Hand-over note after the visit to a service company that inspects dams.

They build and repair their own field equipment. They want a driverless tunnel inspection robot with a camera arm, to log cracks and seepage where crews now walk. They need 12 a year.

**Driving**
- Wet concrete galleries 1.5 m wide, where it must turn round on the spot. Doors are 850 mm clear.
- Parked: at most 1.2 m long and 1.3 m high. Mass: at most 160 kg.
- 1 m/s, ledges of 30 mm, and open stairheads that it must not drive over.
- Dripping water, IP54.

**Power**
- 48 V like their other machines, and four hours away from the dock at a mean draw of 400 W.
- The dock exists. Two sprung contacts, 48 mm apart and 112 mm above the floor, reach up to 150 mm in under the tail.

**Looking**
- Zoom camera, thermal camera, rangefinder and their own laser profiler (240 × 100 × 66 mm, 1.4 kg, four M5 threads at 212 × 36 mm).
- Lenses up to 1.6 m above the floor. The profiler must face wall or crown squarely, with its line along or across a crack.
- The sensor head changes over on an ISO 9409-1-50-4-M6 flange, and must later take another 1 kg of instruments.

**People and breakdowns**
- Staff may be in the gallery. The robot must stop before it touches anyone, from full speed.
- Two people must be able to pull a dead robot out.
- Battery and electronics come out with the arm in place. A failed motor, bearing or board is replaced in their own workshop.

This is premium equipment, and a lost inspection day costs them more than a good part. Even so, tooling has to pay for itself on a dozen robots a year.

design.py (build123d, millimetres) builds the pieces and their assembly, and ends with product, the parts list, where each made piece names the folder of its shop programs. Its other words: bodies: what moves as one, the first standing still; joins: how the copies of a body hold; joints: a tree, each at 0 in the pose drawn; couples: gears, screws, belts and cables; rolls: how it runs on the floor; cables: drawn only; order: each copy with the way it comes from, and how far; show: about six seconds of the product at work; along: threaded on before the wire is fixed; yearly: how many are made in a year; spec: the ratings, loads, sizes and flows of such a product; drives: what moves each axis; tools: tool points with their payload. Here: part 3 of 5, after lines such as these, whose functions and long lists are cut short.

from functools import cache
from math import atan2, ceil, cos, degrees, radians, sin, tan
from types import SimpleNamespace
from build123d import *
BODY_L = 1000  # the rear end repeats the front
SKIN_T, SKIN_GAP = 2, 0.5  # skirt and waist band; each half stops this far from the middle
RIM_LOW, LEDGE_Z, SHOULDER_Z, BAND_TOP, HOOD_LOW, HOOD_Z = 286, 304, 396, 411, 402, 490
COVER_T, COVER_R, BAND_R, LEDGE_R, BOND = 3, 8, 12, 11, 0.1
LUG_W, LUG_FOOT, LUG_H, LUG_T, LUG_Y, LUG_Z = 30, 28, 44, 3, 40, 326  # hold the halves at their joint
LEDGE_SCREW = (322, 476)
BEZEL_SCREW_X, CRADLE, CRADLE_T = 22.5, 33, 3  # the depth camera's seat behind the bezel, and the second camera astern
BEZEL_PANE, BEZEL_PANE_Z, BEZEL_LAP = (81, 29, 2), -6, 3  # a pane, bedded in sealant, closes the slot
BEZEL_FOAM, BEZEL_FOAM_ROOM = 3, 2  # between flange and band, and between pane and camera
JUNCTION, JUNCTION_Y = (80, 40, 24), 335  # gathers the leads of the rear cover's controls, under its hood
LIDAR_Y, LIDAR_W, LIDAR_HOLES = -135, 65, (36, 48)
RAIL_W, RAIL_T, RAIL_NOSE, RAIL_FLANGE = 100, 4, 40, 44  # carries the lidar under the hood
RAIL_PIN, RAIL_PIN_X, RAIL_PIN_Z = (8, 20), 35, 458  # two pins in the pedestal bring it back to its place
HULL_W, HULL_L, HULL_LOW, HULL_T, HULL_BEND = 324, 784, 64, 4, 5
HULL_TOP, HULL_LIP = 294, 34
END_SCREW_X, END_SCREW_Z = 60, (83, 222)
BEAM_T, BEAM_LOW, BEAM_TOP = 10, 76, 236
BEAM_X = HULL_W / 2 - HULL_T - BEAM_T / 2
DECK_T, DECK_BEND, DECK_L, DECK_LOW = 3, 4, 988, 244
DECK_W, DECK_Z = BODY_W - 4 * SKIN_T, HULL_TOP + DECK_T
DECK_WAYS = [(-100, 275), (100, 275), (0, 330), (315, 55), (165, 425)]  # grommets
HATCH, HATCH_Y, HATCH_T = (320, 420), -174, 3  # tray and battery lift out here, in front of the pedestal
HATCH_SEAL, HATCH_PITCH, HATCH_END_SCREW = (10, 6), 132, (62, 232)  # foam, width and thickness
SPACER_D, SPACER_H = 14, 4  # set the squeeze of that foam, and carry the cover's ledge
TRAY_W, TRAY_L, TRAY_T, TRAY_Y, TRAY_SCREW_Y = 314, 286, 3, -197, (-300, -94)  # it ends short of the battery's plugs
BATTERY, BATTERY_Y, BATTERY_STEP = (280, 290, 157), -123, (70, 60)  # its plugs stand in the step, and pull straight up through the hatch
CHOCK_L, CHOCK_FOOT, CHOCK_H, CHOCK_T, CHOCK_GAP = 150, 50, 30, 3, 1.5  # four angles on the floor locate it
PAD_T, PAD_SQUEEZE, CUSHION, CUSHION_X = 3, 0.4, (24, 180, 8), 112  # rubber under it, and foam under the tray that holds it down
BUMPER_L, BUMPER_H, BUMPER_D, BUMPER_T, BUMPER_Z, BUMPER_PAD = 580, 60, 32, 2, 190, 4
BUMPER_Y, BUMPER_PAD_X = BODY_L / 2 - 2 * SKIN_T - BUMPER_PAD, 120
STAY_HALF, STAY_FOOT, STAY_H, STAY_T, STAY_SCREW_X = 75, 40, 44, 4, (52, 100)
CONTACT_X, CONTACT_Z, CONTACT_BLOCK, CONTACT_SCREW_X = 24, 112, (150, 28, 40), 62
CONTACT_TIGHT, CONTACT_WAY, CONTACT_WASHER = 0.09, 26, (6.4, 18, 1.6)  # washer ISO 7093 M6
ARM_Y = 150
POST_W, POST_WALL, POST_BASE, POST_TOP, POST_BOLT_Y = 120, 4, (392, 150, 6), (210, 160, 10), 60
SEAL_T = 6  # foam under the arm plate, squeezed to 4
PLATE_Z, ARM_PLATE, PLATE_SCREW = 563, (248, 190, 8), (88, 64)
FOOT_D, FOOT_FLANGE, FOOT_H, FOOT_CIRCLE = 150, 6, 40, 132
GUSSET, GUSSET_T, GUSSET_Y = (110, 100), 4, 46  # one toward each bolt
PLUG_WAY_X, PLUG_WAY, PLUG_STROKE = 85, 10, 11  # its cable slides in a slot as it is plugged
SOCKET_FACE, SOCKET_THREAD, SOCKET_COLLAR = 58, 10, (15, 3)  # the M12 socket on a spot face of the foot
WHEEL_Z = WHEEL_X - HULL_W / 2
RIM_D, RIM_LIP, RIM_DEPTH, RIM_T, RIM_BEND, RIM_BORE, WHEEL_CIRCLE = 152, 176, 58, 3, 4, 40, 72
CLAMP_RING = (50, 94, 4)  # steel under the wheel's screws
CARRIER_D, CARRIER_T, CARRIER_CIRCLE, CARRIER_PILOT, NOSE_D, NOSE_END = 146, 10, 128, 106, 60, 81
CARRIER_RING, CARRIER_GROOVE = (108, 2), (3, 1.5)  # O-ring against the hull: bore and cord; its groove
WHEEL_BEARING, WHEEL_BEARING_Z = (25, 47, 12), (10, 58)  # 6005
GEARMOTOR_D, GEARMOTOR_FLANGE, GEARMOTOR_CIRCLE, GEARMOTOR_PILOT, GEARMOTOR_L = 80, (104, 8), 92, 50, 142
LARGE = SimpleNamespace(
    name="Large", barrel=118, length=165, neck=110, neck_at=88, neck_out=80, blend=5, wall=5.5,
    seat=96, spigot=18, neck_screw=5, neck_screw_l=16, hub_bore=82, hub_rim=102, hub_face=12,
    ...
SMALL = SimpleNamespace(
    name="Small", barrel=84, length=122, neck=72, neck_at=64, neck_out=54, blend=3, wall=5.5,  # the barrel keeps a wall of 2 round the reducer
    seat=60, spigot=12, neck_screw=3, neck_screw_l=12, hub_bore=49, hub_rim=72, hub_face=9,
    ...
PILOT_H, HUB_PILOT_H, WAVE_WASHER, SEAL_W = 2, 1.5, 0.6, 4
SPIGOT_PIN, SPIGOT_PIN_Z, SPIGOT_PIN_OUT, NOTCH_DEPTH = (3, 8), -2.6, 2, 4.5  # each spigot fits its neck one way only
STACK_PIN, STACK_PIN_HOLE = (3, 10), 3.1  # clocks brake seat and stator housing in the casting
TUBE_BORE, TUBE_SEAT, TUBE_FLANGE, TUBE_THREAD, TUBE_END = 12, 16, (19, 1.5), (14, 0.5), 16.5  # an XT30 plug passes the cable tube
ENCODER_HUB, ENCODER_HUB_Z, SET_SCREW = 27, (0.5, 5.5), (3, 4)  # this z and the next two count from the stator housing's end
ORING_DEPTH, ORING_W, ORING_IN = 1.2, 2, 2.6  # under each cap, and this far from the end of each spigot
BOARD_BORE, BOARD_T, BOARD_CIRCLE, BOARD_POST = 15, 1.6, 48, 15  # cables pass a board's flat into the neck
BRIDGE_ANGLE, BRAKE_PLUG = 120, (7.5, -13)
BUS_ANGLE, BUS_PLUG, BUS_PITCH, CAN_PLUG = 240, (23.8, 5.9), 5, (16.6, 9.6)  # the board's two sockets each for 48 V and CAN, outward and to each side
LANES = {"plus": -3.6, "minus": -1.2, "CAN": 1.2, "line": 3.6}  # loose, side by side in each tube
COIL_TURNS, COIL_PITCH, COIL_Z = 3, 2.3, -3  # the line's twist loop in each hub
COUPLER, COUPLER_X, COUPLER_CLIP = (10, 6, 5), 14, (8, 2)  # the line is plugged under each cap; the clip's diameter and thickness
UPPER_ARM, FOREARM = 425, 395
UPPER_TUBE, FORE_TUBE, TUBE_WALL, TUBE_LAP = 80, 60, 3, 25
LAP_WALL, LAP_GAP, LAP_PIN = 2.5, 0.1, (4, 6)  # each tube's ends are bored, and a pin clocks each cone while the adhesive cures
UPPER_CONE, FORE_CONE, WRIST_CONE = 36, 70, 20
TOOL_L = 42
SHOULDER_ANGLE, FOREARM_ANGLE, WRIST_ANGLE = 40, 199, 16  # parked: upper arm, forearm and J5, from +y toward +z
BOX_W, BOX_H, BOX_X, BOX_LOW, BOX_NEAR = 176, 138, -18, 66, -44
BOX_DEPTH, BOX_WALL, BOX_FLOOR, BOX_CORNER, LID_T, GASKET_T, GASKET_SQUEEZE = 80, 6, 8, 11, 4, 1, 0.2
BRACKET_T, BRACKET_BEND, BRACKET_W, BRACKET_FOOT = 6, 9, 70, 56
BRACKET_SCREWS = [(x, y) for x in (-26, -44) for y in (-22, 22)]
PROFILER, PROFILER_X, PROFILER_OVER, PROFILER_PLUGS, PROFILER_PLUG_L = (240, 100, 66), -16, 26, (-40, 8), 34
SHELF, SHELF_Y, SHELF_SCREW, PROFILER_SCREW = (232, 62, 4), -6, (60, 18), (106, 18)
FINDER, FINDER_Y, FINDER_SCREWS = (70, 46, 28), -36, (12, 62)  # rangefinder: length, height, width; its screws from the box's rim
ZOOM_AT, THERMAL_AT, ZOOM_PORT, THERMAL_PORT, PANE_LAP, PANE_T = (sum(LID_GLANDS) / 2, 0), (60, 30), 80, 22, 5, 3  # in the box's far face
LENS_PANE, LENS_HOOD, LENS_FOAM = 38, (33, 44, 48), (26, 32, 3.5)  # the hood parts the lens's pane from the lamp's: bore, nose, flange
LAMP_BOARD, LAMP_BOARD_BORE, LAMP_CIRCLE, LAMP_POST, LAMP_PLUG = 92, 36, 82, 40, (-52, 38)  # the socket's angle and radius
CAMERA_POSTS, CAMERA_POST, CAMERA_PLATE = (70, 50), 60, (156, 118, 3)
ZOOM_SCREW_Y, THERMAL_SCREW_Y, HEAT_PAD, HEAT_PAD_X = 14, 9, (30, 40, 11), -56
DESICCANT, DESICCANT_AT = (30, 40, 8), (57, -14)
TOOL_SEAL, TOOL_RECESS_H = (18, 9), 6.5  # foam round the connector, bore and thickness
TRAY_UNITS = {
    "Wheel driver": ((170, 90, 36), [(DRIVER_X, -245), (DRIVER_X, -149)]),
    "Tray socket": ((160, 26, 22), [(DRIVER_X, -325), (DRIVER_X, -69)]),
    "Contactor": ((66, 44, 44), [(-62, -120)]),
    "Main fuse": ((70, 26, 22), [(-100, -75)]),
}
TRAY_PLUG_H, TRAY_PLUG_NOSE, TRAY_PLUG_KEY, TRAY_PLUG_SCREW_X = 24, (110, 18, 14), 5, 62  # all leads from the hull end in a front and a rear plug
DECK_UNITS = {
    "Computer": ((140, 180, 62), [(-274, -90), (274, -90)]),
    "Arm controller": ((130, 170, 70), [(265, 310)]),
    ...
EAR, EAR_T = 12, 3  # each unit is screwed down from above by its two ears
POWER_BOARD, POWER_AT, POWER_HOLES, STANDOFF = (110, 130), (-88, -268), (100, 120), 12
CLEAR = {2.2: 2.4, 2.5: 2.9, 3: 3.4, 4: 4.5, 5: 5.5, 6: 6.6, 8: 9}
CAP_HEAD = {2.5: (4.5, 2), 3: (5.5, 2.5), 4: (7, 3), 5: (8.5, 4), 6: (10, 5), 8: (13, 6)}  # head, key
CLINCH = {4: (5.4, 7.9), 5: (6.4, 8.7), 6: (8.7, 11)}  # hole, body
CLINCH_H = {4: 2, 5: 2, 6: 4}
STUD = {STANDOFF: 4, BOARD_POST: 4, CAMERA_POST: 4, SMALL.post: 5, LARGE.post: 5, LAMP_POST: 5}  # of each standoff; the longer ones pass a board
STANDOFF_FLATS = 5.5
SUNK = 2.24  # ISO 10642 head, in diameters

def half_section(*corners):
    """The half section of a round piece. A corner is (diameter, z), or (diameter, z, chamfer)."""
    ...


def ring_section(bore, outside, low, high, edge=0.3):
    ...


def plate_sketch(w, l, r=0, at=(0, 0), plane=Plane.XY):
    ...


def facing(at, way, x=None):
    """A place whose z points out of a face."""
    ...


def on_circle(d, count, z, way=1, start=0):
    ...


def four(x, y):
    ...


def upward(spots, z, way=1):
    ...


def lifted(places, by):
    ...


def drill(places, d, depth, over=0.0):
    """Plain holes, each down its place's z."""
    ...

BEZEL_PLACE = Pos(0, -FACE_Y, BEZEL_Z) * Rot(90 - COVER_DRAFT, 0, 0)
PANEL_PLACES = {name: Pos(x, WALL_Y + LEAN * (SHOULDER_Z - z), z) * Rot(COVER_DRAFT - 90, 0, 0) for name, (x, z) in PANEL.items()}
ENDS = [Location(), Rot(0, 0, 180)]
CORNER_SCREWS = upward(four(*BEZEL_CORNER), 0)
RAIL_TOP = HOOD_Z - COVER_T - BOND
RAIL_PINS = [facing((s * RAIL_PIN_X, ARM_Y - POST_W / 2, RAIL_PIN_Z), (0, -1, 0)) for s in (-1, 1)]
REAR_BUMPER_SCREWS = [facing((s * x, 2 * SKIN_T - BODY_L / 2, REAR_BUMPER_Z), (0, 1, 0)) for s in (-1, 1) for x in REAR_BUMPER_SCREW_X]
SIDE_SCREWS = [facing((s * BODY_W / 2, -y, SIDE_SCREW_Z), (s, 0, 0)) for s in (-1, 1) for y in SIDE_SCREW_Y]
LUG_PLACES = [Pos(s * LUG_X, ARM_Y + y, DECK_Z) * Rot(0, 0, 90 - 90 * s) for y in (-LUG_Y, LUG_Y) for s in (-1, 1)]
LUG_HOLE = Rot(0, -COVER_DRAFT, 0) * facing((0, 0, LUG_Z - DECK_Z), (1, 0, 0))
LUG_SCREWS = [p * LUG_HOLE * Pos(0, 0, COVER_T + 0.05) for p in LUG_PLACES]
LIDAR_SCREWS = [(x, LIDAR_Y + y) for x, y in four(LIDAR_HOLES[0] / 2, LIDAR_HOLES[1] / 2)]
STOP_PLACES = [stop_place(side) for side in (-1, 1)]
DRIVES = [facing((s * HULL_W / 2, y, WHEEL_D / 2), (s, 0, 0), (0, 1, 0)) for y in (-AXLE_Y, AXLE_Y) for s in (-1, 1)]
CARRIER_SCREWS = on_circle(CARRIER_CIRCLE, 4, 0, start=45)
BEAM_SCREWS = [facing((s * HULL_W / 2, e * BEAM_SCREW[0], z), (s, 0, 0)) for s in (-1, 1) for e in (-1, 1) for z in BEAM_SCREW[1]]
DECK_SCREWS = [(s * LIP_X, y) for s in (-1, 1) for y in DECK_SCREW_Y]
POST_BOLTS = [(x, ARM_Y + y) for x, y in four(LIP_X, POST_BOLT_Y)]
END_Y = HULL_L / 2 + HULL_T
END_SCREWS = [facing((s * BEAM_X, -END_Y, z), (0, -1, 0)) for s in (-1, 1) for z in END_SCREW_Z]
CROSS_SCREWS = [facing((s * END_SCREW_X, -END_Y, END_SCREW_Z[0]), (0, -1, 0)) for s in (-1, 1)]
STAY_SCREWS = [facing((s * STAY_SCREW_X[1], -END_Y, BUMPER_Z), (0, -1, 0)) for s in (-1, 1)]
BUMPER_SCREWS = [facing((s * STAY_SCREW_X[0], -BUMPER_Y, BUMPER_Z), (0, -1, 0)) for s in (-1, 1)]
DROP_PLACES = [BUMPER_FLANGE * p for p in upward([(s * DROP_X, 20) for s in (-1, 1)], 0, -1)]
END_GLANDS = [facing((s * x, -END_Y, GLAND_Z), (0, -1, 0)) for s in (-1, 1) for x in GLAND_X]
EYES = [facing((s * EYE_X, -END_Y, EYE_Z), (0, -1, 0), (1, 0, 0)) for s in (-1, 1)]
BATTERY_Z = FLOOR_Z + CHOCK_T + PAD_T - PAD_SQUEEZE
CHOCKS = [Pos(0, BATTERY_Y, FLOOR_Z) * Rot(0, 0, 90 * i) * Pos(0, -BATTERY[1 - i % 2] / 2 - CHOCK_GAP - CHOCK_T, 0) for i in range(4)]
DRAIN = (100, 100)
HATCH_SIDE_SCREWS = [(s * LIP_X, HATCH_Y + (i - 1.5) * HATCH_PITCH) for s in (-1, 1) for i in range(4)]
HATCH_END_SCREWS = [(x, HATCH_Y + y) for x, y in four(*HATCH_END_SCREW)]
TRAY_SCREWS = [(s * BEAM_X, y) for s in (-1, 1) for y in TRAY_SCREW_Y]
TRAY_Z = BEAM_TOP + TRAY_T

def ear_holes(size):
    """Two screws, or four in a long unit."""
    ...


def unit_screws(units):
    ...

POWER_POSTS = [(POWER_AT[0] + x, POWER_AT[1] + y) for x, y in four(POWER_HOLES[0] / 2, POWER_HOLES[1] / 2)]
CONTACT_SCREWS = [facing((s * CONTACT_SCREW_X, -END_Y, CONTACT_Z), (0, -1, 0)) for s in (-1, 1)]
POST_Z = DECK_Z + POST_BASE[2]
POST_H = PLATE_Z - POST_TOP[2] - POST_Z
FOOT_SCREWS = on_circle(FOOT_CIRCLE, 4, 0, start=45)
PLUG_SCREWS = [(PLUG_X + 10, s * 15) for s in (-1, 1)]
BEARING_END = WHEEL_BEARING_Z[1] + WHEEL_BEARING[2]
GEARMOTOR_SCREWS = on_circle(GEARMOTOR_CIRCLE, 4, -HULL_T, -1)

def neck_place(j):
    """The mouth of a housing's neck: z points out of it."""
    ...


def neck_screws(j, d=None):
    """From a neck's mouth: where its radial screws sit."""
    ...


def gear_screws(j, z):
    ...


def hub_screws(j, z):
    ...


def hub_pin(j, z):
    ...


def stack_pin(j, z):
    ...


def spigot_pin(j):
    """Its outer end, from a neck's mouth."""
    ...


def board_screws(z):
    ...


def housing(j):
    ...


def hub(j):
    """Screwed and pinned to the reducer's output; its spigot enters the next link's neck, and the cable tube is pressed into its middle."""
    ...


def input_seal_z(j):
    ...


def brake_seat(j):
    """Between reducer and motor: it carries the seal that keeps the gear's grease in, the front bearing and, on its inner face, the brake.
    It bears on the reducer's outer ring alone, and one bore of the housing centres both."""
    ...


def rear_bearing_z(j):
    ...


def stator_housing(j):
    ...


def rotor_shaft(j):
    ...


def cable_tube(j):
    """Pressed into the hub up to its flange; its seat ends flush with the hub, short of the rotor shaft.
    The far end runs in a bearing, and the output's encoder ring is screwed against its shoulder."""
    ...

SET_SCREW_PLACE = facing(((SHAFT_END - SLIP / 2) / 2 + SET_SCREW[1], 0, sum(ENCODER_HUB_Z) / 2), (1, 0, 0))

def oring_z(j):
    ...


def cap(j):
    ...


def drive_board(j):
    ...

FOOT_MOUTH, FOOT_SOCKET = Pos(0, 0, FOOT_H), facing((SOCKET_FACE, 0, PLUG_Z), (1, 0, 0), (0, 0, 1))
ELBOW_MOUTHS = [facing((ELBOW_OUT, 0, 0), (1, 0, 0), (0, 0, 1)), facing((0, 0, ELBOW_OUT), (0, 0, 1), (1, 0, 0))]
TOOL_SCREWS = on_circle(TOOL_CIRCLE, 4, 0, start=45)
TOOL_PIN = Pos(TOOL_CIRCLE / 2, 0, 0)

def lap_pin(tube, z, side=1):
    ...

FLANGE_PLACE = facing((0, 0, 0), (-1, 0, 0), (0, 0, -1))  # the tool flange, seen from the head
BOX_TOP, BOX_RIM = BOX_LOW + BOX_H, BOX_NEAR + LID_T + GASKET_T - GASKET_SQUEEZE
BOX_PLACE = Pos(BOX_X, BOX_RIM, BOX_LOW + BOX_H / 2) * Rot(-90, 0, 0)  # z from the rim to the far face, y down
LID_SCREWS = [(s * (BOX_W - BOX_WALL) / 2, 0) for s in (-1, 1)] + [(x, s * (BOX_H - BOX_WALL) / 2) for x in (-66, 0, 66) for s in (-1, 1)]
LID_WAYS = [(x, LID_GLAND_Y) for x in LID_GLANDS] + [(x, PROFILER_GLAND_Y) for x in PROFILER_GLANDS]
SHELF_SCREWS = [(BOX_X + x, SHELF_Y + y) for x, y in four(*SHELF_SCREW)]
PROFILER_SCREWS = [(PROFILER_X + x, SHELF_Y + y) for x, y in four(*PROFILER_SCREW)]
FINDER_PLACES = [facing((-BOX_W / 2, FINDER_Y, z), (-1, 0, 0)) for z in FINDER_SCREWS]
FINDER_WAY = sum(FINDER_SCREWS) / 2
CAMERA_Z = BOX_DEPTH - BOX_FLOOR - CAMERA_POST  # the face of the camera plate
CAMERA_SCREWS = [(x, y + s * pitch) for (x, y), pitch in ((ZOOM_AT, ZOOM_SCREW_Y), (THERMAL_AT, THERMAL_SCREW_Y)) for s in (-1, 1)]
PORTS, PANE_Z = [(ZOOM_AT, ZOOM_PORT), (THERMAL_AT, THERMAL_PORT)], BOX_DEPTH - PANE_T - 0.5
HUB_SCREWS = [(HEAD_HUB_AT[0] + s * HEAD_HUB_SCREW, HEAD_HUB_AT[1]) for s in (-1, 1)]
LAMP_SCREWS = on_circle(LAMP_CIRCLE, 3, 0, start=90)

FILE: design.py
TRAY_SOCKET, TRAY_SOCKETS = TRAY_UNITS["Tray socket"]
TRAY_PLUG_SCREWS = upward([(s * TRAY_PLUG_SCREW_X, 0) for s in (-1, 1)], TRAY_SOCKET[2])


def plug_nose(play):
    """One corner is cut off, so that it goes in one way only."""
    w, l, _ = TRAY_PLUG_NOSE
    with BuildSketch(Plane.XY.offset(TRAY_SOCKET[2])) as nose:
        outline = Rectangle(w + play, l + play)
        chamfer(outline.vertices().sort_by_distance((w, l))[0], TRAY_PLUG_KEY)
    return nose.sketch


def make_tray_socket():
    """Without its contacts."""
    w, l, h = TRAY_SOCKET
    with BuildPart() as unit:
        extrude(plate_sketch(w, l, 3), EAR_T)
        extrude(plate_sketch(w - 2 * EAR, l, 3), h)
        extrude(plug_nose(0.4), -TRAY_PLUG_NOSE[2] - 0.5, mode=Mode.SUBTRACT)
        drill(upward(ear_holes(TRAY_SOCKET), EAR_T), CLEAR[4] + 0.3, EAR_T)
        drill(TRAY_PLUG_SCREWS, 4, 9)
    return unit.part


def make_tray_plug():
    """In its socket's coordinates."""
    w, l, h = TRAY_SOCKET
    with BuildPart() as unit:
        extrude(plate_sketch(w - 2 * EAR, l, 3, plane=Plane.XY.offset(h)), TRAY_PLUG_H)
        extrude(plug_nose(0), -TRAY_PLUG_NOSE[2])
        chamfer(unit.edges().group_by(Axis.Z)[0], 1)
        drill(lifted(TRAY_PLUG_SCREWS, TRAY_PLUG_H), CLEAR[4], TRAY_PLUG_H)
    return unit.part


def make_line_coupler():
    """The head's line runs through it along x, and its clip snaps onto a standoff. Without its contacts and latch."""
    (clip, t), post = COUPLER_CLIP, board_screws(0)[0]
    with BuildSketch() as arm:
        with Locations((post.position.X, LANES["line"])):
            Rectangle(clip / 2, post.position.Y - LANES["line"], align=(Align.CENTER, Align.MIN))
        with Locations(post):
            RegularPolygon(clip / 2, 6, major_radius=False)
            RegularPolygon(STANDOFF_FLATS / 2, 6, major_radius=False, mode=Mode.SUBTRACT)
        with Locations(post.position):
            Rectangle(STANDOFF_FLATS, clip, align=(Align.CENTER, Align.MIN), mode=Mode.SUBTRACT)
    with BuildPart() as unit:
        with Locations((COUPLER_X, LANES["line"])):
            Box(*COUPLER)
        extrude(arm.sketch, t / 2, both=True)
    return unit.part


def grommet(hole, wall, bore, lip):
    with BuildPart() as part:
        revolve(half_section((bore, -wall - lip), (hole + 2, -wall - lip), (hole + 2, -wall), (hole, -wall), (hole, 0), (hole + 4, 0), (hole + 4, lip), (bore, lip)), Axis.Z)
    return part.part


def make_cable_entry():
    """A membrane that the cables pierce."""
    return grommet(40, DECK_T, 0, 1.5)


# ================================================================ standard parts
def socket_screw(size, length, *head):
    top, key = head[-1][1], CAP_HEAD[size][1]
    with BuildSketch(Plane.XY.offset(top)) as socket:
        RegularPolygon(key / 2 * (1 if top > 0.8 * size else 0.8), 6, major_radius=False)
    with BuildPart() as screw:
        revolve(half_section((0, -length), (size, -length, 0.12 * size), *head, (0, top)), Axis.Z)
        extrude(socket.sketch, -0.4 * size, mode=Mode.SUBTRACT)
    return screw.part


def cap_screw(size, length):
    return socket_screw(size, length, (size, 0), (CAP_HEAD[size][0], 0), (CAP_HEAD[size][0], size, 0.1 * size))


def button_screw(size, length):
    d = {6: 10.5}.get(size, 1.9 * size)
    return socket_screw(size, length, (size, 0), (d, 0), (d, 0.08 * size), (0.9 * d, 0.22 * size), (0.5 * d, 0.55 * size))


def sunk_screw(size, length):
    return socket_screw(size, length, (size, (1 - SUNK) * size / 2), (SUNK * size, 0))


def set_screw(size, length):
    with BuildSketch() as socket:
        RegularPolygon(size / 4, 6, major_radius=False)
    with BuildPart() as screw:
        revolve(half_section((0, -length), (size, -length, size / 6), (size, 0, 0.1 * size), (0, 0)), Axis.Z)
        extrude(socket.sketch, -length / 2, mode=Mode.SUBTRACT)
    return screw.part


def tapping_screw(size, length):
    head, top = 1.9 * size, 0.83 * size
    with BuildPart() as screw:
        revolve(half_section((0, -length), (size, 0.8 * size - length), (size, 0), (head, 0), (head, top, 0.3 * size), (0, top)), Axis.Z)
        with Locations((0, 0, top)), PolarLocations(0, 2, angular_range=180):
            Box(size, 0.2 * size, size, mode=Mode.SUBTRACT)
    return screw.part


def make_tow_eye():
    """DIN 580 M8."""
    with BuildPart() as eye:
        revolve(half_section((0, -13), (8, -13, 1), (8, 0), (20, 0), (20, 3), (14, 6), (0, 6)), Axis.Z)
        with Locations(Pos(0, 0, 18.5) * Rot(90, 0, 0)):
            Torus(14, 4)
    return eye.part


def hexagon(flats, low, high):
    with BuildSketch(Plane.XY.offset(low)) as sketch:
        RegularPolygon(flats / 2, 6, major_radius=False)
    extrude(sketch.sketch, high - low)


def nut(size, flats, height):
    with BuildPart() as part:
        hexagon(flats, 0, height)
        drill(upward([(0, 0)], height), size, height)
    return part.part


def clinch_nut(size):
    hole, body = CLINCH[size]
    with BuildPart() as part:
        revolve(half_section((size, -0.9), (hole, -0.9), (hole, 0), (body, 0), (body, CLINCH_H[size]), (size, CLINCH_H[size])), Axis.Z)
    return part.part


def standoff(length):
    """M3, with a stud below and a thread of 7 above."""
    with BuildPart() as part:
        hexagon(STANDOFF_FLATS, 0, length)
        Cylinder(1.5, STUD[length], align=(Align.CENTER, Align.CENTER, Align.MAX))
        drill(upward([(0, 0)], length), 3, 7)
    return part.part


def gland():
    with BuildPart() as part:
        hexagon(15, 0, 3.5)
        revolve(half_section((0, -8), (12, -8), (12, 5.5), (16.7, 5.5), (16.7, 16), (12, 22), (0, 22)), Axis.Z)
        drill(upward([(0, 0)], 22), 6.5, 30)
    return part.part


def circlip(bore, outside, t):
    with BuildPart() as part:
        revolve(ring_section(bore, outside, 0, t, 0.2), Axis.Z, 325)
    return part.part


def bearing_ring(size, outer):
    """The row of balls is drawn as a ridge of the outer ring, which runs in the inner one's track."""
    bore, outside, width = size
    parting, track = bore + 0.32 * (outside - bore), bore + 0.22 * (outside - bore)
    seat, face, play = (outside, parting + 0.5, 0.04) if outer else (bore, parting, 0)
    low, high = 0.3 * width + play, 0.7 * width - play
    with BuildPart() as part:
        revolve(half_section((seat, 0, 0.3), (face, 0), (face, low), (track + 2 * play, low), (track + 2 * play, high), (face, high), (face, width), (seat, width, 0.3)), Axis.Z)
    return part.part


def make_drain_plug():
    with BuildPart() as plug:
        hexagon(17, 0, 4)
        Cylinder(6, 6, align=(Align.CENTER, Align.CENTER, Align.MAX))
    return plug.part


# ================================================================ the joints' made pieces, in both sizes
def make_large_joint_housing():
    return housing(LARGE)


def make_large_cap():
    return cap(LARGE)


def make_large_hub():
    return hub(LARGE)


def make_large_brake_seat():
    return brake_seat(LARGE)


def make_large_stator_housing():
    return stator_housing(LARGE)


def make_large_rotor_shaft():
    return rotor_shaft(LARGE)


def make_large_cable_tube():
    return cable_tube(LARGE)


def make_large_drive_board():
    return drive_board(LARGE)


def make_small_joint_housing():
    return housing(SMALL)


def make_small_cap():
    return cap(SMALL)


def make_small_hub():
    return hub(SMALL)


def make_small_brake_seat():
    return brake_seat(SMALL)


def make_small_stator_housing():
    return stator_housing(SMALL)


def make_small_rotor_shaft():
    return rotor_shaft(SMALL)


def make_small_cable_tube():
    return cable_tube(SMALL)


def make_small_drive_board():
    return drive_board(SMALL)


# ================================================================ where each copy sits, and the order of assembly
PLACES, BODIES, JOINS, SCREWS, PINS = {}, {"chassis": []}, [], {}, {}
HERE, FLIP = Location(), Rot(180, 0, 0)
UP, DOWN, RIGHT, LEFT, BACK, FRONT = (0, 0, 1), (0, 0, -1), (1, 0, 0), (-1, 0, 0), (0, 1, 0), (0, -1, 0)
HEADS = {"Cap": "ISO4762", "Button": "ISO7380", "Sunk": "ISO10642"}
LOCKS = {"Cap": "thread lock", "Sunk": "thread lock", "Button": "nylon locking patch"}  # both also seal the thread; the patch is safe on ABS


def point(frame, at=(0, 0, 0)):
    return (frame * Pos(*at)).position


def heading(frame, way=UP):
    return [round(v, 6) for v in point(frame, way) - point(frame)]


class Bench:
    """Something that is built up step by step. Places and ways are given in its frame."""

    def __init__(self, frame=HERE, body="chassis"):
        self.frame, self.body, self.steps = frame, body, []

    def aside(self, frame=HERE, body=None):
        return Bench(self.frame * frame, body or self.body)

    def copy(self, name, at=HERE, body=None):
        PLACES.setdefault(name, []).append(self.frame * at)
        copy = f"{name}-{len(PLACES[name])}"
        BODIES.setdefault(body or self.body, []).append(copy)
        return copy

    def step(self, copies, way, travel):
        """way: where it comes from; or a list of moves, from its place outward."""
        moves = {"path": [list(move) for move in way]} if travel is None else {"from": heading(self.frame, way), "travel": travel}
        self.steps.append({"put": copies, **(moves if self.steps else {})})

    def put(self, name, at=HERE, way=UP, travel=30, body=None, **joins):
        """joins: press=, glue= or weld= the copy that it is joined to."""
        copy = self.copy(name, at, body)
        self.step([copy], way, travel)
        JOINS.extend([copy, other, how] for how, other in joins.items())
        return copy

    def unit(self, parts, at=HERE, way=UP, travel=30):
        """The parts of one bought unit: (name, body), or (name, body, place)."""
        copies = [self.copy(name, *(place or [at]), body) for name, body, *place in parts]
        self.step(copies, way, travel)
        return copies

    def each(self, name, places, travel, body=None, **joins):
        """Small parts, each put in down its own z."""
        ways = {}
        for at in places:
            copy = self.copy(name, at, body)
            ways.setdefault(tuple(heading(at)), []).append(copy)
            JOINS.extend([copy, other, how] for how, other in joins.items())
        for way, copies in ways.items():
            self.step(copies, way, travel)

    def screws(self, head, size, length, places, body=None):
        name = f"{head} screw M{size}x{length} with {LOCKS[head]}"
        SCREWS[name] = f"{HEADS[head]} M{size}x{length}"
        self.each(name, places, length + 2, body)

    def pins(self, size, places, into, body=None):
        """Dowel pins, pressed in until their ends lie at these places."""
        d, length = size
        PINS[f"Dowel pin {d}x{length}"] = f"ISO2338 {d}x{length}"
        self.each(f"Dowel pin {d}x{length}", lifted(places, -length), length + 2, body, press=into)

    def clinch(self, size, sheet, places, depth):
        """Nuts pressed into the far side of a sheet, depth under the screws' places."""
        self.each(f"Clinch nut M{size}", [p * Pos(0, 0, -depth) * FLIP for p in places], 4, press=sheet)

    def take(self, name, other, way=UP, travel=30):
        self.step(["@" + name], way, travel)
        self.steps.insert(-1, {"group": name, "steps": other.steps})


def mount_units(bench, sheet, units, z, t):
    screws = upward(unit_screws(units), z)
    bench.clinch(4, sheet, screws, t)
    for name, (_, spots) in units.items():
        for x, y in spots:
            bench.put(name, Pos(x, y, z), UP, 10)
    bench.screws("Button", 4, 8, lifted(screws, EAR_T))


WHEELS = ["front left wheel", "front right wheel", "rear left wheel", "rear right wheel"]
ROBOT = Bench()

def build_hull():
    hull = ROBOT.put("Hull")
    ROBOT.each("Battery chock", CHOCKS, 230, weld=hull)  # TIG
    ROBOT.clinch(5, hull, upward(DECK_SCREWS + HATCH_SIDE_SCREWS, HULL_TOP), HULL_T)
    ROBOT.each("Drain plug", upward([DRAIN], HULL_LOW, -1), 8)
    beams = [ROBOT.put("Side beam", Pos(side * BEAM_X, 0, 0), UP, 230, glue=hull) for side in (-1, 1)]
    ROBOT.screws("Cap", 8, 16, BEAM_SCREWS)
    for name, end in zip(("Front plate", "Rear plate"), ENDS):
        bar = ROBOT.put("Cross bar", end * facing((0, -HULL_L / 2, END_SCREW_Z[0]), BACK, RIGHT), heading(end, FRONT), 20, glue=hull)
        bench = ROBOT.aside(end)
        plate = bench.put(name, glue=hull)
        JOINS.extend([plate, other, "glue"] for other in (bar, *beams))
        bench.clinch(6, plate, STAY_SCREWS, HULL_T)
        bench.clinch(5, plate, CONTACT_SCREWS if name == "Rear plate" else [], HULL_T)
        bench.each("Tow eye", EYES, 15)
        bench.each("Nut M8 with thread lock", [p * Pos(0, 0, -HULL_T) * FLIP for p in EYES], 12)
        ROBOT.take(name.lower(), bench, heading(end, FRONT), 20)
        ROBOT.screws("Button", 5, 12, [end * p for p in END_SCREWS + CROSS_SCREWS])
    ROBOT.each("Cable gland", [end * p for end in ENDS for p in END_GLANDS], 10)
    seat = ENDS[1] * facing((0, -END_Y, CONTACT_Z), FRONT, RIGHT)
    ROBOT.put("Contact gasket", seat, BACK, 5)
    dock = ROBOT.aside(seat * Pos(0, 0, GASKET_T - GASKET_SQUEEZE))
    carrier, spots = dock.put("Contact block"), [(s * CONTACT_X, 0) for s in (-1, 1)]
    dock.each("Charging contact", upward(spots, CONTACT_BLOCK[1]), 32, press=carrier)
    dock.each("Contact washer", upward(spots, 0, -1), 3)
    dock.screws("Button", 6, 12, upward(spots, -CONTACT_WASHER[2], -1))
    ROBOT.take("charging contacts", dock, BACK, 10)
    ROBOT.screws("Cap", 5, 35, [dock.frame * p for p in upward([(s * CONTACT_SCREW_X, 0) for s in (-1, 1)], CONTACT_BLOCK[1])])


def build_drive(frame, wheel):
    bench = Bench(frame)
    carrier = bench.put("Wheel carrier")
    races = [("Wheel bearing outer", "chassis"), ("Wheel bearing inner", wheel)]
    first = bench.unit(races, Pos(0, 0, WHEEL_BEARING_Z[0]), UP, 75)
    bench.put("Bearing spacer", Pos(0, 0, WHEEL_BEARING_Z[0] + WHEEL_BEARING[2]), UP, 62, wheel)
    second = bench.unit(races, Pos(0, 0, WHEEL_BEARING_Z[1]), UP, 26)
    bench.put("Bore circlip", Pos(0, 0, BEARING_END), UP, 14, snap=carrier)
    bench.put("Axle seal", HERE, UP, 12, press=carrier)
    axle = bench.put("Axle", HERE, UP, 120, wheel)
    JOINS.extend([pair[1], axle, "press"] for pair in (first, second))
    bench.put("Shaft circlip", Pos(0, 0, WHEEL_BEARING_Z[0] - 1.2), DOWN, 50, wheel, snap=axle)
    bench.put("Axle key", HERE, RIGHT, 6, wheel, press=axle)
    bench.unit([("Gearmotor", "chassis"), ("Gearmotor output", wheel)], HERE, DOWN, 40)
    bench.screws("Cap", 5, 16, lifted(GEARMOTOR_SCREWS, GEARMOTOR_FLANGE[1]))
    bench.put("Carrier O-ring", Pos(0, 0, CARRIER_GROOVE[1] / 2), DOWN, 150)
    ROBOT.take(f"drive of the {wheel}", bench, heading(frame), 150)
    ROBOT.screws("Cap", 8, 25, [frame * p for p in lifted(CARRIER_SCREWS, CARRIER_T)])


def build_wheel(frame, wheel):
    bench = Bench(frame * Pos(0, 0, WHEEL_Z), wheel)
    tyre = bench.put("Tyre")
    bench.put("Rim half", HERE, UP, 75, press=tyre)
    bench.put("Rim half", FLIP, DOWN, 75, press=tyre)
    ROBOT.take(wheel, bench, heading(frame), 85)
    ROBOT.each("Clamp ring", [bench.frame * Pos(0, 0, RIM_T)], 70, wheel)
    ROBOT.screws("Cap", 8, 20, [bench.frame * p for p in on_circle(WHEEL_CIRCLE, 6, RIM_T + CLAMP_RING[2])], wheel)


def build_deck():
    bench = ROBOT.aside()
    deck = bench.put("Deck", glue="Hull-1")
    JOINS.extend([deck, plate, "glue"] for plate in ("Front plate-1", "Rear plate-1"))
    for at in LUG_PLACES:  # TIG
        lug = bench.aside(at)
        lug.clinch(5, lug.put("Cover lug", weld=deck), [LUG_HOLE], LUG_T)
        bench.take(f"lug {len(PLACES['Cover lug'])}", lug, UP, 10)
    bench.clinch(5, deck, [e * p for e in ENDS for p in SIDE_SCREWS], 2 * SKIN_T + DECK_T)
    bench.clinch(5, deck, upward(four(*LEDGE_SCREW) + HATCH_END_SCREWS, DECK_Z), DECK_T)
    bench.each("Spacer", upward(four(*LEDGE_SCREW) + HATCH_SIDE_SCREWS + HATCH_END_SCREWS, DECK_Z), 5, glue=deck)
    bench.each("Cable entry", upward(DECK_WAYS, DECK_Z), 8, snap=deck)
    mount_units(bench, deck, DECK_UNITS, DECK_Z, DECK_T)
    ROBOT.take("deck", bench, UP, 60)
    ROBOT.screws("Button", 5, 10, upward(DECK_SCREWS, DECK_Z))

    bench = ROBOT.aside(Pos(0, ARM_Y, POST_Z))  # MIG
    base = bench.put("Pedestal base", Pos(0, 0, -POST_BASE[2]))
    post = bench.put("Pedestal post", weld=base)
    for end in ENDS:
        for y in (-GUSSET_Y, GUSSET_Y):
            gusset = bench.put("Pedestal gusset", end * Pos(POST_W / 2, y + GUSSET_T / 2, 0) * Rot(90, 0, 0), heading(end, RIGHT), 20, weld=post)
            JOINS.append([gusset, base, "weld"])
    bench.put("Pedestal top", Pos(0, 0, POST_H), weld=post)
    bench.pins(RAIL_PIN, [bench.frame.inverse() * p for p in lifted(RAIL_PINS, RAIL_PIN[1] - POST_WALL - 2)], post)
    ROBOT.take("pedestal", bench, UP, 80)
    ROBOT.screws("Cap", 8, 25, upward(POST_BOLTS, POST_Z))
    ROBOT.each("Lock nut M8", upward(POST_BOLTS, HULL_TOP - HULL_T, -1), 14)


def through_hatch(z):
    """From this height up out of the hull, then forward from under the arm."""
    return [(0, 0, round(DECK_Z + SPACER_H + 5 - z)), (0, -BODY_L / 2 - 100, 0)]


def build_electrics():
    """All of this goes in and comes out with the arm in place. The tray is free once its two plugs and the battery's are pulled."""
    for i, at in enumerate(CHOCKS, 1):
        ROBOT.put("Battery pad", at * Pos(0, CHOCK_FOOT / 2 + 4, CHOCK_T), UP, 230, glue=f"Battery chock-{i}")
    ROBOT.put("Battery", Pos(0, BATTERY_Y, BATTERY_Z), through_hatch(BATTERY_Z), None)

    bench = ROBOT.aside()
    tray = bench.put("Tray", Pos(0, 0, BEAM_TOP))
    mount_units(bench, tray, TRAY_UNITS, TRAY_Z, TRAY_T)
    bench.each("Standoff M3x12", upward(POWER_POSTS, TRAY_Z), 6)
    bench.put("Power board", Pos(*POWER_AT, TRAY_Z + STANDOFF), UP, 40)
    bench.screws("Button", 3, 6, upward(POWER_POSTS, TRAY_Z + STANDOFF + BOARD_T))
    bench.each("Battery cushion", upward([(s * CUSHION_X, BATTERY_Y - BATTERY_STEP[0] / 2) for s in (-1, 1)], BEAM_TOP, -1), 5, glue=tray)
    ROBOT.take("electronics tray", bench, through_hatch(BEAM_TOP - CUSHION[2]), None)
    ROBOT.screws("Cap", 5, 12, upward(TRAY_SCREWS, TRAY_Z))
    sockets = upward(TRAY_SOCKETS, TRAY_Z)
    ROBOT.each("Tray plug", sockets, TRAY_PLUG_NOSE[2] + 2)
    ROBOT.screws("Cap", 4, 30, [at * p for at in sockets for p in lifted(TRAY_PLUG_SCREWS, TRAY_PLUG_H)])

    bench, low = ROBOT.aside(), DECK_Z + SPACER_H
    bench.put("Hull seal", Pos(0, HATCH_Y, low - HATCH_SEAL[1]), DOWN, 8, glue=bench.put("Hull lid", Pos(0, 0, low)))
    ROBOT.take("hull lid", bench, through_hatch(low - HATCH_SEAL[1]), None)
    ROBOT.screws("Button", 5, 16, upward(HATCH_SIDE_SCREWS, low + HATCH_T))
    ROBOT.screws("Button", 5, 12, upward(HATCH_END_SCREWS, low + HATCH_T))


def build_skirts():
    for name, end in zip(("front", "rear"), ENDS):
        way = heading(end, FRONT)
        bench = ROBOT.aside(end)
        bench.clinch(6, bench.put("Bumper stay"), BUMPER_SCREWS, BUMPER_T + STAY_T)
        ROBOT.take(f"{name} stay", bench, way, 30)
        ROBOT.screws("Button", 6, 12, [end * p for p in lifted(STAY_SCREWS, STAY_T)])
        bench = ROBOT.aside(end)
        beam = bench.put("Bumper beam")
        for at in DROP_PLACES:
            bench.put("Sensor nut", at * Pos(0, 0, -BUMPER_T) * FLIP, BACK, 30)
        bench.each("Drop sensor", DROP_PLACES, 34)
        bench.each("Bumper pad", [facing((x, -BUMPER_Y, BUMPER_Z), FRONT, RIGHT) for x in (-BUMPER_PAD_X, BUMPER_PAD_X)], 5, glue=beam)
        ROBOT.take(f"{name} bumper", bench, way, 40)
        ROBOT.screws("Button", 6, 12, [end * p for p in BUMPER_SCREWS])
        bench = ROBOT.aside(end)
        skirt = bench.put("Skirt" if name == "front" else "Rear skirt")
        bench.put("Edge strip", HERE, DOWN, 14, glue=skirt)
        bench.put("Right lamp", HERE, (1, -1, 0), 10, glue=skirt)
        bench.put("Left lamp", HERE, (-1, -1, 0), 10, glue=skirt)
        bench.put("Waist band", HERE, UP, 100)
        if name == "rear":
            bench.put("Rear bumper", HERE, FRONT, 10)
            bench.screws("Button", 5, 10, REAR_BUMPER_SCREWS)
        ROBOT.take(f"{name} skirt", bench, way, 500)
        ROBOT.screws("Button", 5, 10, [end * p for p in SIDE_SCREWS])


def cover_bench(name, end):
    bench = ROBOT.aside()
    band = bench.put(f"{name} band")
    hood = bench.put(f"{name} hood", HERE, DOWN, 210, glue=band)
    bench.put(f"{name} plinth", HERE, UP, 10, glue=hood)
    camera = bench.aside(end * BEZEL_PLACE)
    bezel, squeeze = camera.put("Bezel"), (BEZEL_FOAM - BEZEL_FOAM_ROOM) / 2
    camera.put("Depth camera", Pos(0, 0, -CRADLE), RIGHT, 110)
    camera.screws("Button", 3, 8, upward([(s * BEZEL_SCREW_X, 0) for s in (-1, 1)], -CRADLE - CRADLE_T, -1))
    camera.put("Lens mask", Pos(0, 0, BEZEL_PANE_Z + squeeze - BEZEL_FOAM), UP, 10)
    camera.put("Bezel window", Pos(0, 0, BEZEL_PANE_Z), UP, 8, glue=bezel)
    camera.put("Bezel gasket", Pos(0, 0, squeeze - COVER_T - BEZEL_FOAM), UP, 8, glue=bezel)
    bench.take(f"{name.lower()} camera", camera, heading(camera.frame, DOWN), 12)
    bench.each("Bezel screw", [camera.frame * p for p in CORNER_SCREWS], 12)
    return bench, band, hood


def build_cover():
    """Each half slides in under the arm plate, and is held by four screws."""
    bench, band, hood = cover_bench("Rear", ENDS[1])
    bench.put("Panel junction", Pos(0, JUNCTION_Y, RAIL_TOP - JUNCTION[2]), DOWN, 20, glue=hood)
    for end in ENDS:
        bench.put("Joint strip", Pos(0, ARM_Y, 0) * end, FRONT, 20, glue=band)
    for name, at in [*(("Stop button", at) for at in STOP_PLACES), *PANEL_PLACES.items()]:
        bench.each(name, [at], 50)
        bench.each("Panel nut", [at * Pos(0, 0, -COVER_T) * FLIP], 45)
    ROBOT.take("rear cover", bench, BACK, BODY_L / 2 - ARM_Y + 20)

    bench, _, hood = cover_bench("Front", ENDS[0])
    bench.put("Lidar rail", HERE, DOWN, 20, glue=hood)
    bench.unit([("Lidar", None), ("Lidar window", None)], Pos(0, LIDAR_Y, RAIL_TOP), UP, 10)
    bench.screws("Button", 3, 10, upward(LIDAR_SCREWS, RAIL_TOP - RAIL_T, -1))
    ROBOT.take("front cover", bench, FRONT, BODY_L / 2 + ARM_Y + 20)
    ROBOT.screws("Button", 5, 12, upward(four(*LEDGE_SCREW), LEDGE_Z))
    ROBOT.screws("Button", 5, 10, LUG_SCREWS)


# The arm as parked. Each joint has two frames on its seam: its housing's, and that of the neck which holds its hub
def in_arm_plane(angle):
    return Vector(0, cos(radians(angle)), sin(radians(angle)))


ACROSS, UPPER_WAY, FORE_WAY, WRIST_WAY = Vector(RIGHT), *map(in_arm_plane, (SHOULDER_ANGLE, FOREARM_ANGLE, WRIST_ANGLE))
FOOT = Pos(0, ARM_Y, PLATE_Z + ARM_PLATE[2])
J1 = FOOT * FOOT_MOUTH
J2 = facing(point(J1 * neck_place(LARGE)), ACROSS, UPPER_WAY)
ELBOW = facing(point(J2, (UPPER_ARM, 0, LARGE.neck_at)), -ACROSS, -UPPER_WAY)
J3 = facing(point(ELBOW * ELBOW_MOUTHS[1]), -ACROSS, FORE_WAY)
J4 = facing(point(J3, (FOREARM, 0, LARGE.neck_at - SMALL.neck_at)), -ACROSS, -FORE_WAY)
J5 = facing(point(J4) + ACROSS * SMALL.neck_out + WRIST_WAY * SMALL.neck_at, -WRIST_WAY, -ACROSS)
J6 = facing(point(J5) + WRIST_WAY * SMALL.neck_out + ACROSS * SMALL.neck_at, -ACROSS, -WRIST_WAY)
HEAD = Pos(point(J6) + ACROSS * TOOL_L)
ARM = [  # name, size, housing's frame and body, hub's frame and body
    ("base", LARGE, J1, "shoulder", J1, "chassis"),
    ("shoulder", LARGE, J2, "upper arm", J1 * neck_place(LARGE), "shoulder"),
    ("elbow", LARGE, J3, "forearm", ELBOW * ELBOW_MOUTHS[1], "upper arm"),
    ("wrist pitch", SMALL, J4, "forearm", J5 * neck_place(SMALL), "wrist 1"),
    ("wrist yaw", SMALL, J5, "wrist 1", J6 * neck_place(SMALL), "wrist 2"),
    ("head roll", SMALL, J6, "wrist 2", HEAD * FLANGE_PLACE * Pos(0, 0, TOOL_L), "head"),
]
MOTORS, GEARS, WRIST_OUT = {}, {}, 180
LANE_SIDES = {row[0]: side for row, side in zip(ARM, (1, -1, -1, 1, 1, -1))}  # of each joint's y, so that the lanes don't cross in the parked arm
WIRE_HIGH = {"plus": 24.8, "minus": 22.4, "CAN": 19, "line": 14}  # over the board, where each turns under the cap


def board_top(j):
    return j.cup_end + BOARD_POST + BOARD_T


def build_motor(name, j, motor):
    """Brake, rotor and stator. It comes apart again without breaking a bond."""
    n, body, turning, top, rear = j.name, motor.body, f"{name} rotor", j.seat_end + PILOT_H, rear_bearing_z(j)
    races = [(f"{n} bearing outer", body), (f"{n} bearing inner", turning)]
    spindle, cup = motor.aside(body=turning), motor.aside()
    seat = motor.put(f"{n} brake seat")
    front = motor.unit(races, Pos(0, 0, top - j.bearing[2]), UP, 10)
    motor.unit([(f"{n} brake", body), (f"{n} brake disc", turning)], HERE, UP, 5)
    motor.screws("Cap", j.brake_screw, j.brake_screw_l, on_circle(j.brake_circle, 3, top + j.brake[1]))
    shaft = spindle.put(f"{n} rotor shaft")
    magnets = spindle.put(f"{n} rotor", HERE, DOWN, j.stator_z[1], glue=shaft)
    back = spindle.unit(races, Pos(0, 0, rear), UP, 22)
    motor.take(f"{name} spindle", spindle, UP, j.stator_z[0])
    motor.put(f"{n} input seal", Pos(0, 0, input_seal_z(j)), DOWN, 26, press=seat)
    shell = cup.put(f"{n} stator housing")
    cup.pins(STACK_PIN, stack_pin(j, (j.seat_end + j.shoulder - STACK_PIN[1]) / 2), shell)
    cup.put(f"{n} wave washer", Pos(0, 0, rear + j.bearing[2]), DOWN, 62)
    MOTORS[name] = [cup.put(f"{n} stator", HERE, DOWN, 55, glue=shell), magnets]
    motor.take(f"{name} stator", cup, UP, 75)
    JOINS.extend([[front[0], seat, "press"], [front[1], shaft, "press"], [back[1], shaft, "press"]])
    return shaft, shell


def build_joint(name, j, frame, body, hub_frame, hub_body):
    """One joint, from hub to drive board. Its cap stays off until the wires from both neighbours are plugged."""
    n, turning, bench, out, floor = j.name, f"{name} rotor", Bench(frame, body), frame.inverse() * hub_frame, j.hub_face - j.web
    motor, encoder = bench.aside(), bench.aside(Pos(0, 0, j.cup_end), turning)
    shaft, shell = build_motor(name, j, motor)
    carrier = encoder.put("Encoder hub")
    JOINS.append([encoder.unit([("Tube bearing outer", turning), ("Tube bearing inner", hub_body)], Pos(0, 0, ENCODER_HUB_Z[1]), UP, 6)[0], carrier, "press"])
    encoder.put("Motor encoder ring", HERE, UP, 5, glue=carrier)
    motor.take(f"{name} encoder hub", encoder, UP, 8)
    motor.each("Set screw M3x4 with thread lock", [Pos(0, 0, j.cup_end) * SET_SCREW_PLACE], 6, turning)
    motor.each(f"Standoff M3x{BOARD_POST}", board_screws(j.cup_end), 6)
    if j is LARGE:
        motor.put("Board heat pad", Pos(0, 0, j.cup_end) * Rot(0, 0, BRIDGE_ANGLE), UP, 5, glue=shell)

    case = bench.put(f"{n} joint housing")
    bench.take(f"{name} motor", motor, DOWN, j.cup_end + BOARD_POST + 2)
    gear = bench.unit([(f"{n} reducer", body), (f"{n} reducer output", hub_body, out), (f"{n} wave generator", turning)], HERE, DOWN, j.gear_z[1] + 2)
    GEARS[name] = [gear[2], gear[0] if j is LARGE else gear[1]]
    JOINS.append([gear[2], shaft, "press"])
    bench.screws("Cap", j.screw, j.gear_screw_l, gear_screws(j, j.gear_z[0]))
    bench.put(f"{n} lip seal", HERE, DOWN, 8, press=case)
    output = bench.aside(out, hub_body)
    flange = output.put(f"{n} hub")
    output.put(f"{n} cable tube", HERE, DOWN, j.cup_end + TUBE_END, press=flange)
    output.pins(j.hub_pin, hub_pin(j, floor), flange)
    output.pins(SPIGOT_PIN, [spigot_pin(j)], flange)
    output.put(f"{n} spigot O-ring", Pos(0, 0, ORING_IN - j.spigot), DOWN, 6)
    bench.take(f"{name} hub", output, DOWN, j.cup_end + TUBE_END + 2)
    bench.screws("Cap", j.screw, j.hub_screw_l, [out * p for p in hub_screws(j, floor)], hub_body)
    bench.put("Output encoder ring", out * Pos(0, 0, j.cup_end), UP, j.post + 15, hub_body)
    bench.put(f"{n} drive board", Pos(0, 0, j.cup_end + BOARD_POST), UP, j.post + 5)
    bench.each(f"Standoff M3x{j.post}", board_screws(j.cup_end + BOARD_POST + BOARD_T), j.post + 5)
    clip = Pos(0, 0, board_top(j) + WIRE_HIGH["line"]) * (HERE if LANE_SIDES[name] > 0 else FLIP)
    post = len(PLACES[f"Standoff M3x{j.post}"]) - 1 - LANE_SIDES[name]
    bench.put("Line coupler", clip, UP, j.post, clamp=f"Standoff M3x{j.post}-{post}")
    return bench


def close_joint(index, bench=ROBOT):
    name, j, frame, body, _, _ = ARM[index]
    lid = Bench(frame, body)
    lid.put(f"{j.name} cap")
    lid.put(f"{j.name} O-ring", Pos(0, 0, oring_z(j)), DOWN, 8)
    bench.take(f"{name} cap", lid, heading(frame), 12)
    bench.screws("Sunk", 3, 8, [frame * p for p in board_screws(j.length)], body)


def close_neck(j, mouth, body, d=None, length=None, bench=ROBOT):
    bench.screws("Sunk", j.neck_screw, length or j.neck_screw_l, [mouth * p for p in neck_screws(j, d)], body)


def build_link(name, mouth, far_mouth, far, cones, lengths, tube, d):
    bench, other = Bench(mouth, name), mouth.inverse() * far_mouth
    near = bench.put(cones[0])
    pipe = bench.put(tube, Pos(0, 0, lengths[0]), UP, TUBE_LAP + 2, glue=near)
    for j, at, cone, length in zip((LARGE, far), (HERE, other), (near, bench.put(cones[1], other, UP, TUBE_LAP + 2, glue=pipe)), lengths):
        bench.pins(LAP_PIN, [at * lap_pin(d, length + TUBE_LAP / 2)], cone)
        bench.pins(SPIGOT_PIN, [at * spigot_pin(j)], cone)
        bench.put(f"{j.name} spigot O-ring", at * Pos(0, 0, ORING_IN - j.spigot), heading(at, DOWN), 6)
    ROBOT.take(f"{name} tube", bench, heading(mouth), LARGE.spigot + 2)
    close_neck(LARGE, mouth, name)


def build_arm():
    joints, big, small = [build_joint(*row) for row in ARM], LARGE.spigot + 2, SMALL.spigot + 2
    bench = ROBOT.aside(Pos(0, ARM_Y, PLATE_Z))
    bench.put("Plinth seal", Pos(0, 0, -SEAL_T), DOWN, 6, glue=bench.put("Arm plate"))
    ROBOT.take("arm plate", bench, UP, 10)
    ROBOT.screws("Sunk", 6, 16, [FOOT * p for p in upward(four(*PLATE_SCREW), 0)])
    ROBOT.put("Foot", FOOT, UP, 10)
    ROBOT.each("Arm socket", [FOOT * FOOT_SOCKET], SOCKET_THREAD + 2)
    ROBOT.screws("Cap", 8, 25, [FOOT * p for p in lifted(FOOT_SCREWS, FOOT_FLANGE)])
    ROBOT.take("base joint", joints[0], UP, big)
    close_neck(LARGE, J1, "chassis", LARGE.barrel, 20)
    ROBOT.put("Connector gasket", FOOT, UP, 4)
    ROBOT.put("Arm connector", FOOT, RIGHT, PLUG_STROKE + 1)
    ROBOT.screws("Cap", 4, 30, [FOOT * p for p in upward(PLUG_SCREWS, 23)])
    ROBOT.take("shoulder joint", joints[1], RIGHT, big)
    close_neck(LARGE, ARM[1][4], "shoulder")
    close_joint(0)
    build_link("upper arm", J2 * neck_place(LARGE), ELBOW * ELBOW_MOUTHS[0], LARGE, ["Upper arm cone"] * 2, [UPPER_CONE] * 2, "Upper arm tube", UPPER_TUBE)
    ROBOT.put("Elbow", ELBOW, tuple(UPPER_WAY), big, "upper arm")
    close_neck(LARGE, ELBOW * ELBOW_MOUTHS[0], "upper arm")
    ROBOT.take("elbow joint", joints[2], LEFT, big)
    close_neck(LARGE, ARM[2][4], "upper arm")
    close_joint(1)
    build_link("forearm", J3 * neck_place(LARGE), J4 * neck_place(SMALL), SMALL, ["Forearm cone", "Wrist cone"], [FORE_CONE, WRIST_CONE], "Forearm tube", FORE_TUBE)
    wrist = Bench()
    wrist.take("head roll joint", joints[5])
    wrist.put("Tool flange", HEAD * FLANGE_PLACE, RIGHT, small, "head")
    close_neck(SMALL, ARM[5][4], "head", bench=wrist)
    wrist.take("wrist yaw joint", joints[4], tuple(-WRIST_WAY), small)
    close_neck(SMALL, ARM[4][4], "wrist 2", bench=wrist)
    wrist.take("wrist pitch joint", joints[3], LEFT, small)
    close_neck(SMALL, ARM[3][4], "wrist 1", bench=wrist)
    close_joint(5, wrist)
    close_joint(4, wrist)
    ROBOT.take("wrist", wrist, tuple(FORE_WAY), WRIST_OUT)
    close_neck(SMALL, J4 * neck_place(SMALL), "forearm")
    close_joint(2)
    close_joint(3)


def build_head():
    head = Bench(HEAD, "head")
    box = head.put("Camera box", BOX_PLACE)
    head.put("Thermal window", BOX_PLACE * Pos(*THERMAL_AT, PANE_Z), BACK, 6, glue=box)
    panes = head.aside(BOX_PLACE * Pos(*ZOOM_AT, PANE_Z))
    hood = panes.put("Lens hood")
    JOINS.append([panes.put("Lamp window", HERE, UP, 8, glue=hood), box, "glue"])
    panes.put("Lens seal", Pos(0, 0, -LENS_FOAM[2]), DOWN, 8, glue=panes.put("Camera window", HERE, UP, 8, glue=hood))
    head.take("windows", panes, BACK, 12)
    head.each(f"Standoff M3x{CAMERA_POST}", [BOX_PLACE * p for p in upward(four(*CAMERA_POSTS), BOX_DEPTH - BOX_FLOOR, -1)], 76)
    cameras = head.aside(BOX_PLACE * Pos(0, 0, CAMERA_Z))
    plate = cameras.put("Camera plate")
    cameras.put("Zoom camera", Pos(*ZOOM_AT), UP, 5)
    cameras.put("Thermal camera", Pos(*THERMAL_AT), UP, 5)
    cameras.put("Head hub", HERE, UP, 5)
    cameras.screws("Button", 3, 8, upward(CAMERA_SCREWS + HUB_SCREWS, -CAMERA_PLATE[2], -1))
    posts = [Pos(*ZOOM_AT) * p for p in LAMP_SCREWS]
    cameras.each(f"Standoff M3x{LAMP_POST}", posts, 6)
    cameras.put("Lamp board", Pos(*ZOOM_AT, LAMP_POST), UP, 25)
    cameras.screws("Button", 3, 6, lifted(posts, LAMP_POST + BOARD_T))
    cameras.put("Desiccant", Pos(*DESICCANT_AT), RIGHT, 40, glue=plate)
    cameras.put("Heat pad", Pos(HEAT_PAD_X, 0, -CAMERA_PLATE[2] - HEAT_PAD[2]), DOWN, 5, glue=plate)
    head.take("cameras", cameras, FRONT, 76)
    head.screws("Button", 3, 8, [BOX_PLACE * p for p in upward(four(*CAMERA_POSTS), CAMERA_Z - CAMERA_PLATE[2], -1)])
    head.put("Box gasket", BOX_PLACE * Pos(0, 0, -GASKET_T), FRONT, 5)
    outside = GASKET_SQUEEZE - GASKET_T - LID_T
    head.put("Box lid", BOX_PLACE * Pos(0, 0, outside), FRONT, 5)
    head.screws("Button", 3, 10, [BOX_PLACE * p for p in upward(LID_SCREWS, outside, -1)])
    for name, spots in (("Cable gland", LID_WAYS[:2]), ("Profiler gland", LID_WAYS[2:])):
        head.each(name, [BOX_PLACE * p for p in upward(spots, outside, -1)], 10)
    head.put("Profiler shelf", Pos(0, 0, BOX_TOP), UP, 5)
    head.screws("Sunk", 4, 10, upward(SHELF_SCREWS, BOX_TOP + SHELF[2]))
    scanner = head.aside(Pos(0, 0, BOX_TOP + SHELF[2]))
    scanner.put("Laser profiler")
    for x in PROFILER_PLUGS:
        scanner.put("Profiler plug", Pos(x, BOX_NEAR - PROFILER_OVER + 11, 0), DOWN, 10)
    head.take("profiler", scanner, UP, 55)
    head.screws("Button", 5, 12, upward(PROFILER_SCREWS, BOX_TOP, -1))
    head.put("Finder gasket", BOX_PLACE * facing((-BOX_W / 2, FINDER_Y, FINDER_WAY), LEFT, UP), LEFT, 5)
    finder = BOX_PLACE * Pos(GASKET_SQUEEZE - GASKET_T, 0, 0)
    head.put("Rangefinder", finder, LEFT, 20)
    head.screws("Cap", 4, 25, [finder * p for p in lifted(FINDER_PLACES, 20)])
    bracket = head.put("Head bracket", HERE, DOWN, 5)
    head.screws("Button", 5, 12, upward(BRACKET_SCREWS, BOX_LOW - BRACKET_T, -1))
    head.put("Flange pin", FLANGE_PLACE * TOOL_PIN * Pos(0, 0, -BRACKET_T), RIGHT, 18, press=bracket)
    head.each("Flange connector", [facing((BRACKET_T, 0, 0), RIGHT)], 11)
    ROBOT.put("Flange seal", HEAD * FLANGE_PLACE * Pos(0, 0, (TOOL_RECESS_H - TOOL_SEAL[1]) / 2), RIGHT, 12, "head")
    ROBOT.take("head", head, RIGHT, 14)
    ROBOT.screws("Cap", 6, 16, [HEAD * FLANGE_PLACE * p * FLIP * Pos(0, 0, BRACKET_T) for p in TOOL_SCREWS], "head")


build_hull()
for drive_frame, wheel_name in zip(DRIVES, WHEELS):
    build_drive(drive_frame, wheel_name)
build_deck()
for drive_frame, wheel_name in zip(DRIVES, WHEELS):
    build_wheel(drive_frame, wheel_name)
build_skirts()
build_arm()
build_head()
build_electrics()
build_cover()


def placed(name, shape):
    return [at * shape for at in PLACES[name]]

# ================================================================ cables
def cable(d, finish, *corners):
    """Runs through corners (body, point), which it rounds to four diameters where there is room; (body, point, radius) for a wider bend."""
    spots, radii = [Vector(c[1]) for c in corners], [c[2] if len(c) > 2 else 4 * d for c in corners]
    ways = [(b - a).normalized() for a, b in zip(spots, spots[1:])]
    halves = [0, *(tan(radians(a.get_angle(b)) / 2) for a, b in zip(ways, ways[1:])), 0]
    room = [0.99 * (b - a).length / max(p + q, 1e-6) for a, b, p, q in zip(spots, spots[1:], halves, halves[1:])]
    through = [(corners[0][0], spots[0], ways[0])]
    for i in range(1, len(spots) - 1):
        body, back = corners[i][0], min(radii[i], room[i - 1], room[i]) * halves[i]
        through += [(body, spots[i] - ways[i - 1] * back, ways[i - 1]), (body, spots[i] + ways[i] * back, ways[i])] if back > 0.5 else [(body, spots[i], ways[i])]
    through.append((corners[-1][0], spots[-1], ways[-1]))
    kept = [p for p, q in zip(through, through[1:]) if (q[1] - p[1]).length > 1] + through[-1:]
    return {"d": d, "finish": finish, "through": [[body, [round(v, 2) for v in at], [round(v, 4) for v in way]] for body, at, way in kept]}


def on(body, frame, *points):
    return [(body, point(frame, at)) for at in points]


def base_cable(d, finish, *points):
    return cable(d, finish, *on("chassis", HERE, *points))


RED, BLACK_JACKET, GREEN, GREY_JACKET, BLUE, YELLOW = "#c0281e rubber", "black rubber", "#2a9d8f rubber", "grey rubber", "#2850b4 rubber", "yellow rubber"


def joint_legs(index, wire):
    """A wire's two ways from under a joint's cap, toward the base and toward the head: one down the cable tube, the other past the board and out of the neck."""
    name, j, frame, body, _, _ = ARM[index]
    lane, top = LANE_SIDES[name] * LANES[wire], board_top(j) + WIRE_HIGH[wire]
    x, bend = (46, 64) if j is LARGE else (j.flat + 5, 40)
    tube, neck = ([(COUPLER_X + s * COUPLER[0] / 2, lane, top)] for s in (-1, 1)) if wire == "line" else ([], [(18, lane, top)])
    legs = on(body, frame, *tube, (0, lane, top)), on(body, frame, *neck, (x, lane, top), (x, lane, board_top(j) - 6), (bend, lane, j.neck_at))
    return legs if index < 3 else legs[::-1]


def bus_socket(index, wire, side):
    """Down into a board's inlet (-1) or outlet (1)."""
    _, j, frame, body, _, _ = ARM[index]
    u, v = CAN_PLUG if wire == "CAN" else (BUS_PLUG[0], BUS_PLUG[1] + BUS_PITCH / (2 if wire == "minus" else -2))
    return on(body, frame * Rot(0, 0, BUS_ANGLE), (u, side * v, board_top(j) + WIRE_HIGH[wire]), (u, side * v, board_top(j)))


def twist_loop(index, onward):
    """Out of the cable tube, the head's line lies in a loose coil round the joint's axis, which opens and closes as the joint turns. It leaves toward the corner onward."""
    name, j, frame, _, hub_frame, hub_body = ARM[index]
    start = point(hub_frame.inverse() * frame, (0, LANE_SIDES[name] * LANES["line"], COIL_Z))
    first = degrees(atan2(start.Y, start.X))
    sweep, steps = 360 * COIL_TURNS - first, 6 * COIL_TURNS
    spot = lambda r, turned: point(hub_frame * Rot(0, 0, first + turned), (r, 0, COIL_Z - COIL_PITCH * turned / 360))
    turns = [(hub_body, spot(j.coil / cos(radians(sweep / steps / 2)), sweep * (k + 0.5) / steps), j.coil) for k in range(steps)]
    return [*on(hub_body, hub_frame, start), (hub_body, spot(j.coil, 0)), *turns, (hub_body, spot(j.coil, sweep)), onward]


def to_next_joint(index, wire):
    out, back = joint_legs(index, wire)[1], joint_legs(index + 1, wire)[0]
    out += on("upper arm", ELBOW, (28, -LANES[wire], 0), (0, -LANES[wire], 28)) if index == 1 else []
    if wire == "line" and index < 2:  # the large joints turn their hubs to the base, the wrist's to the head
        return out[:-2] + twist_loop(index + 1, out[-2])[::-1] + back[::-1]
    if wire == "line" and index > 2:
        return out + twist_loop(index, back[-2]) + back[-3::-1]
    return out + back[::-1]
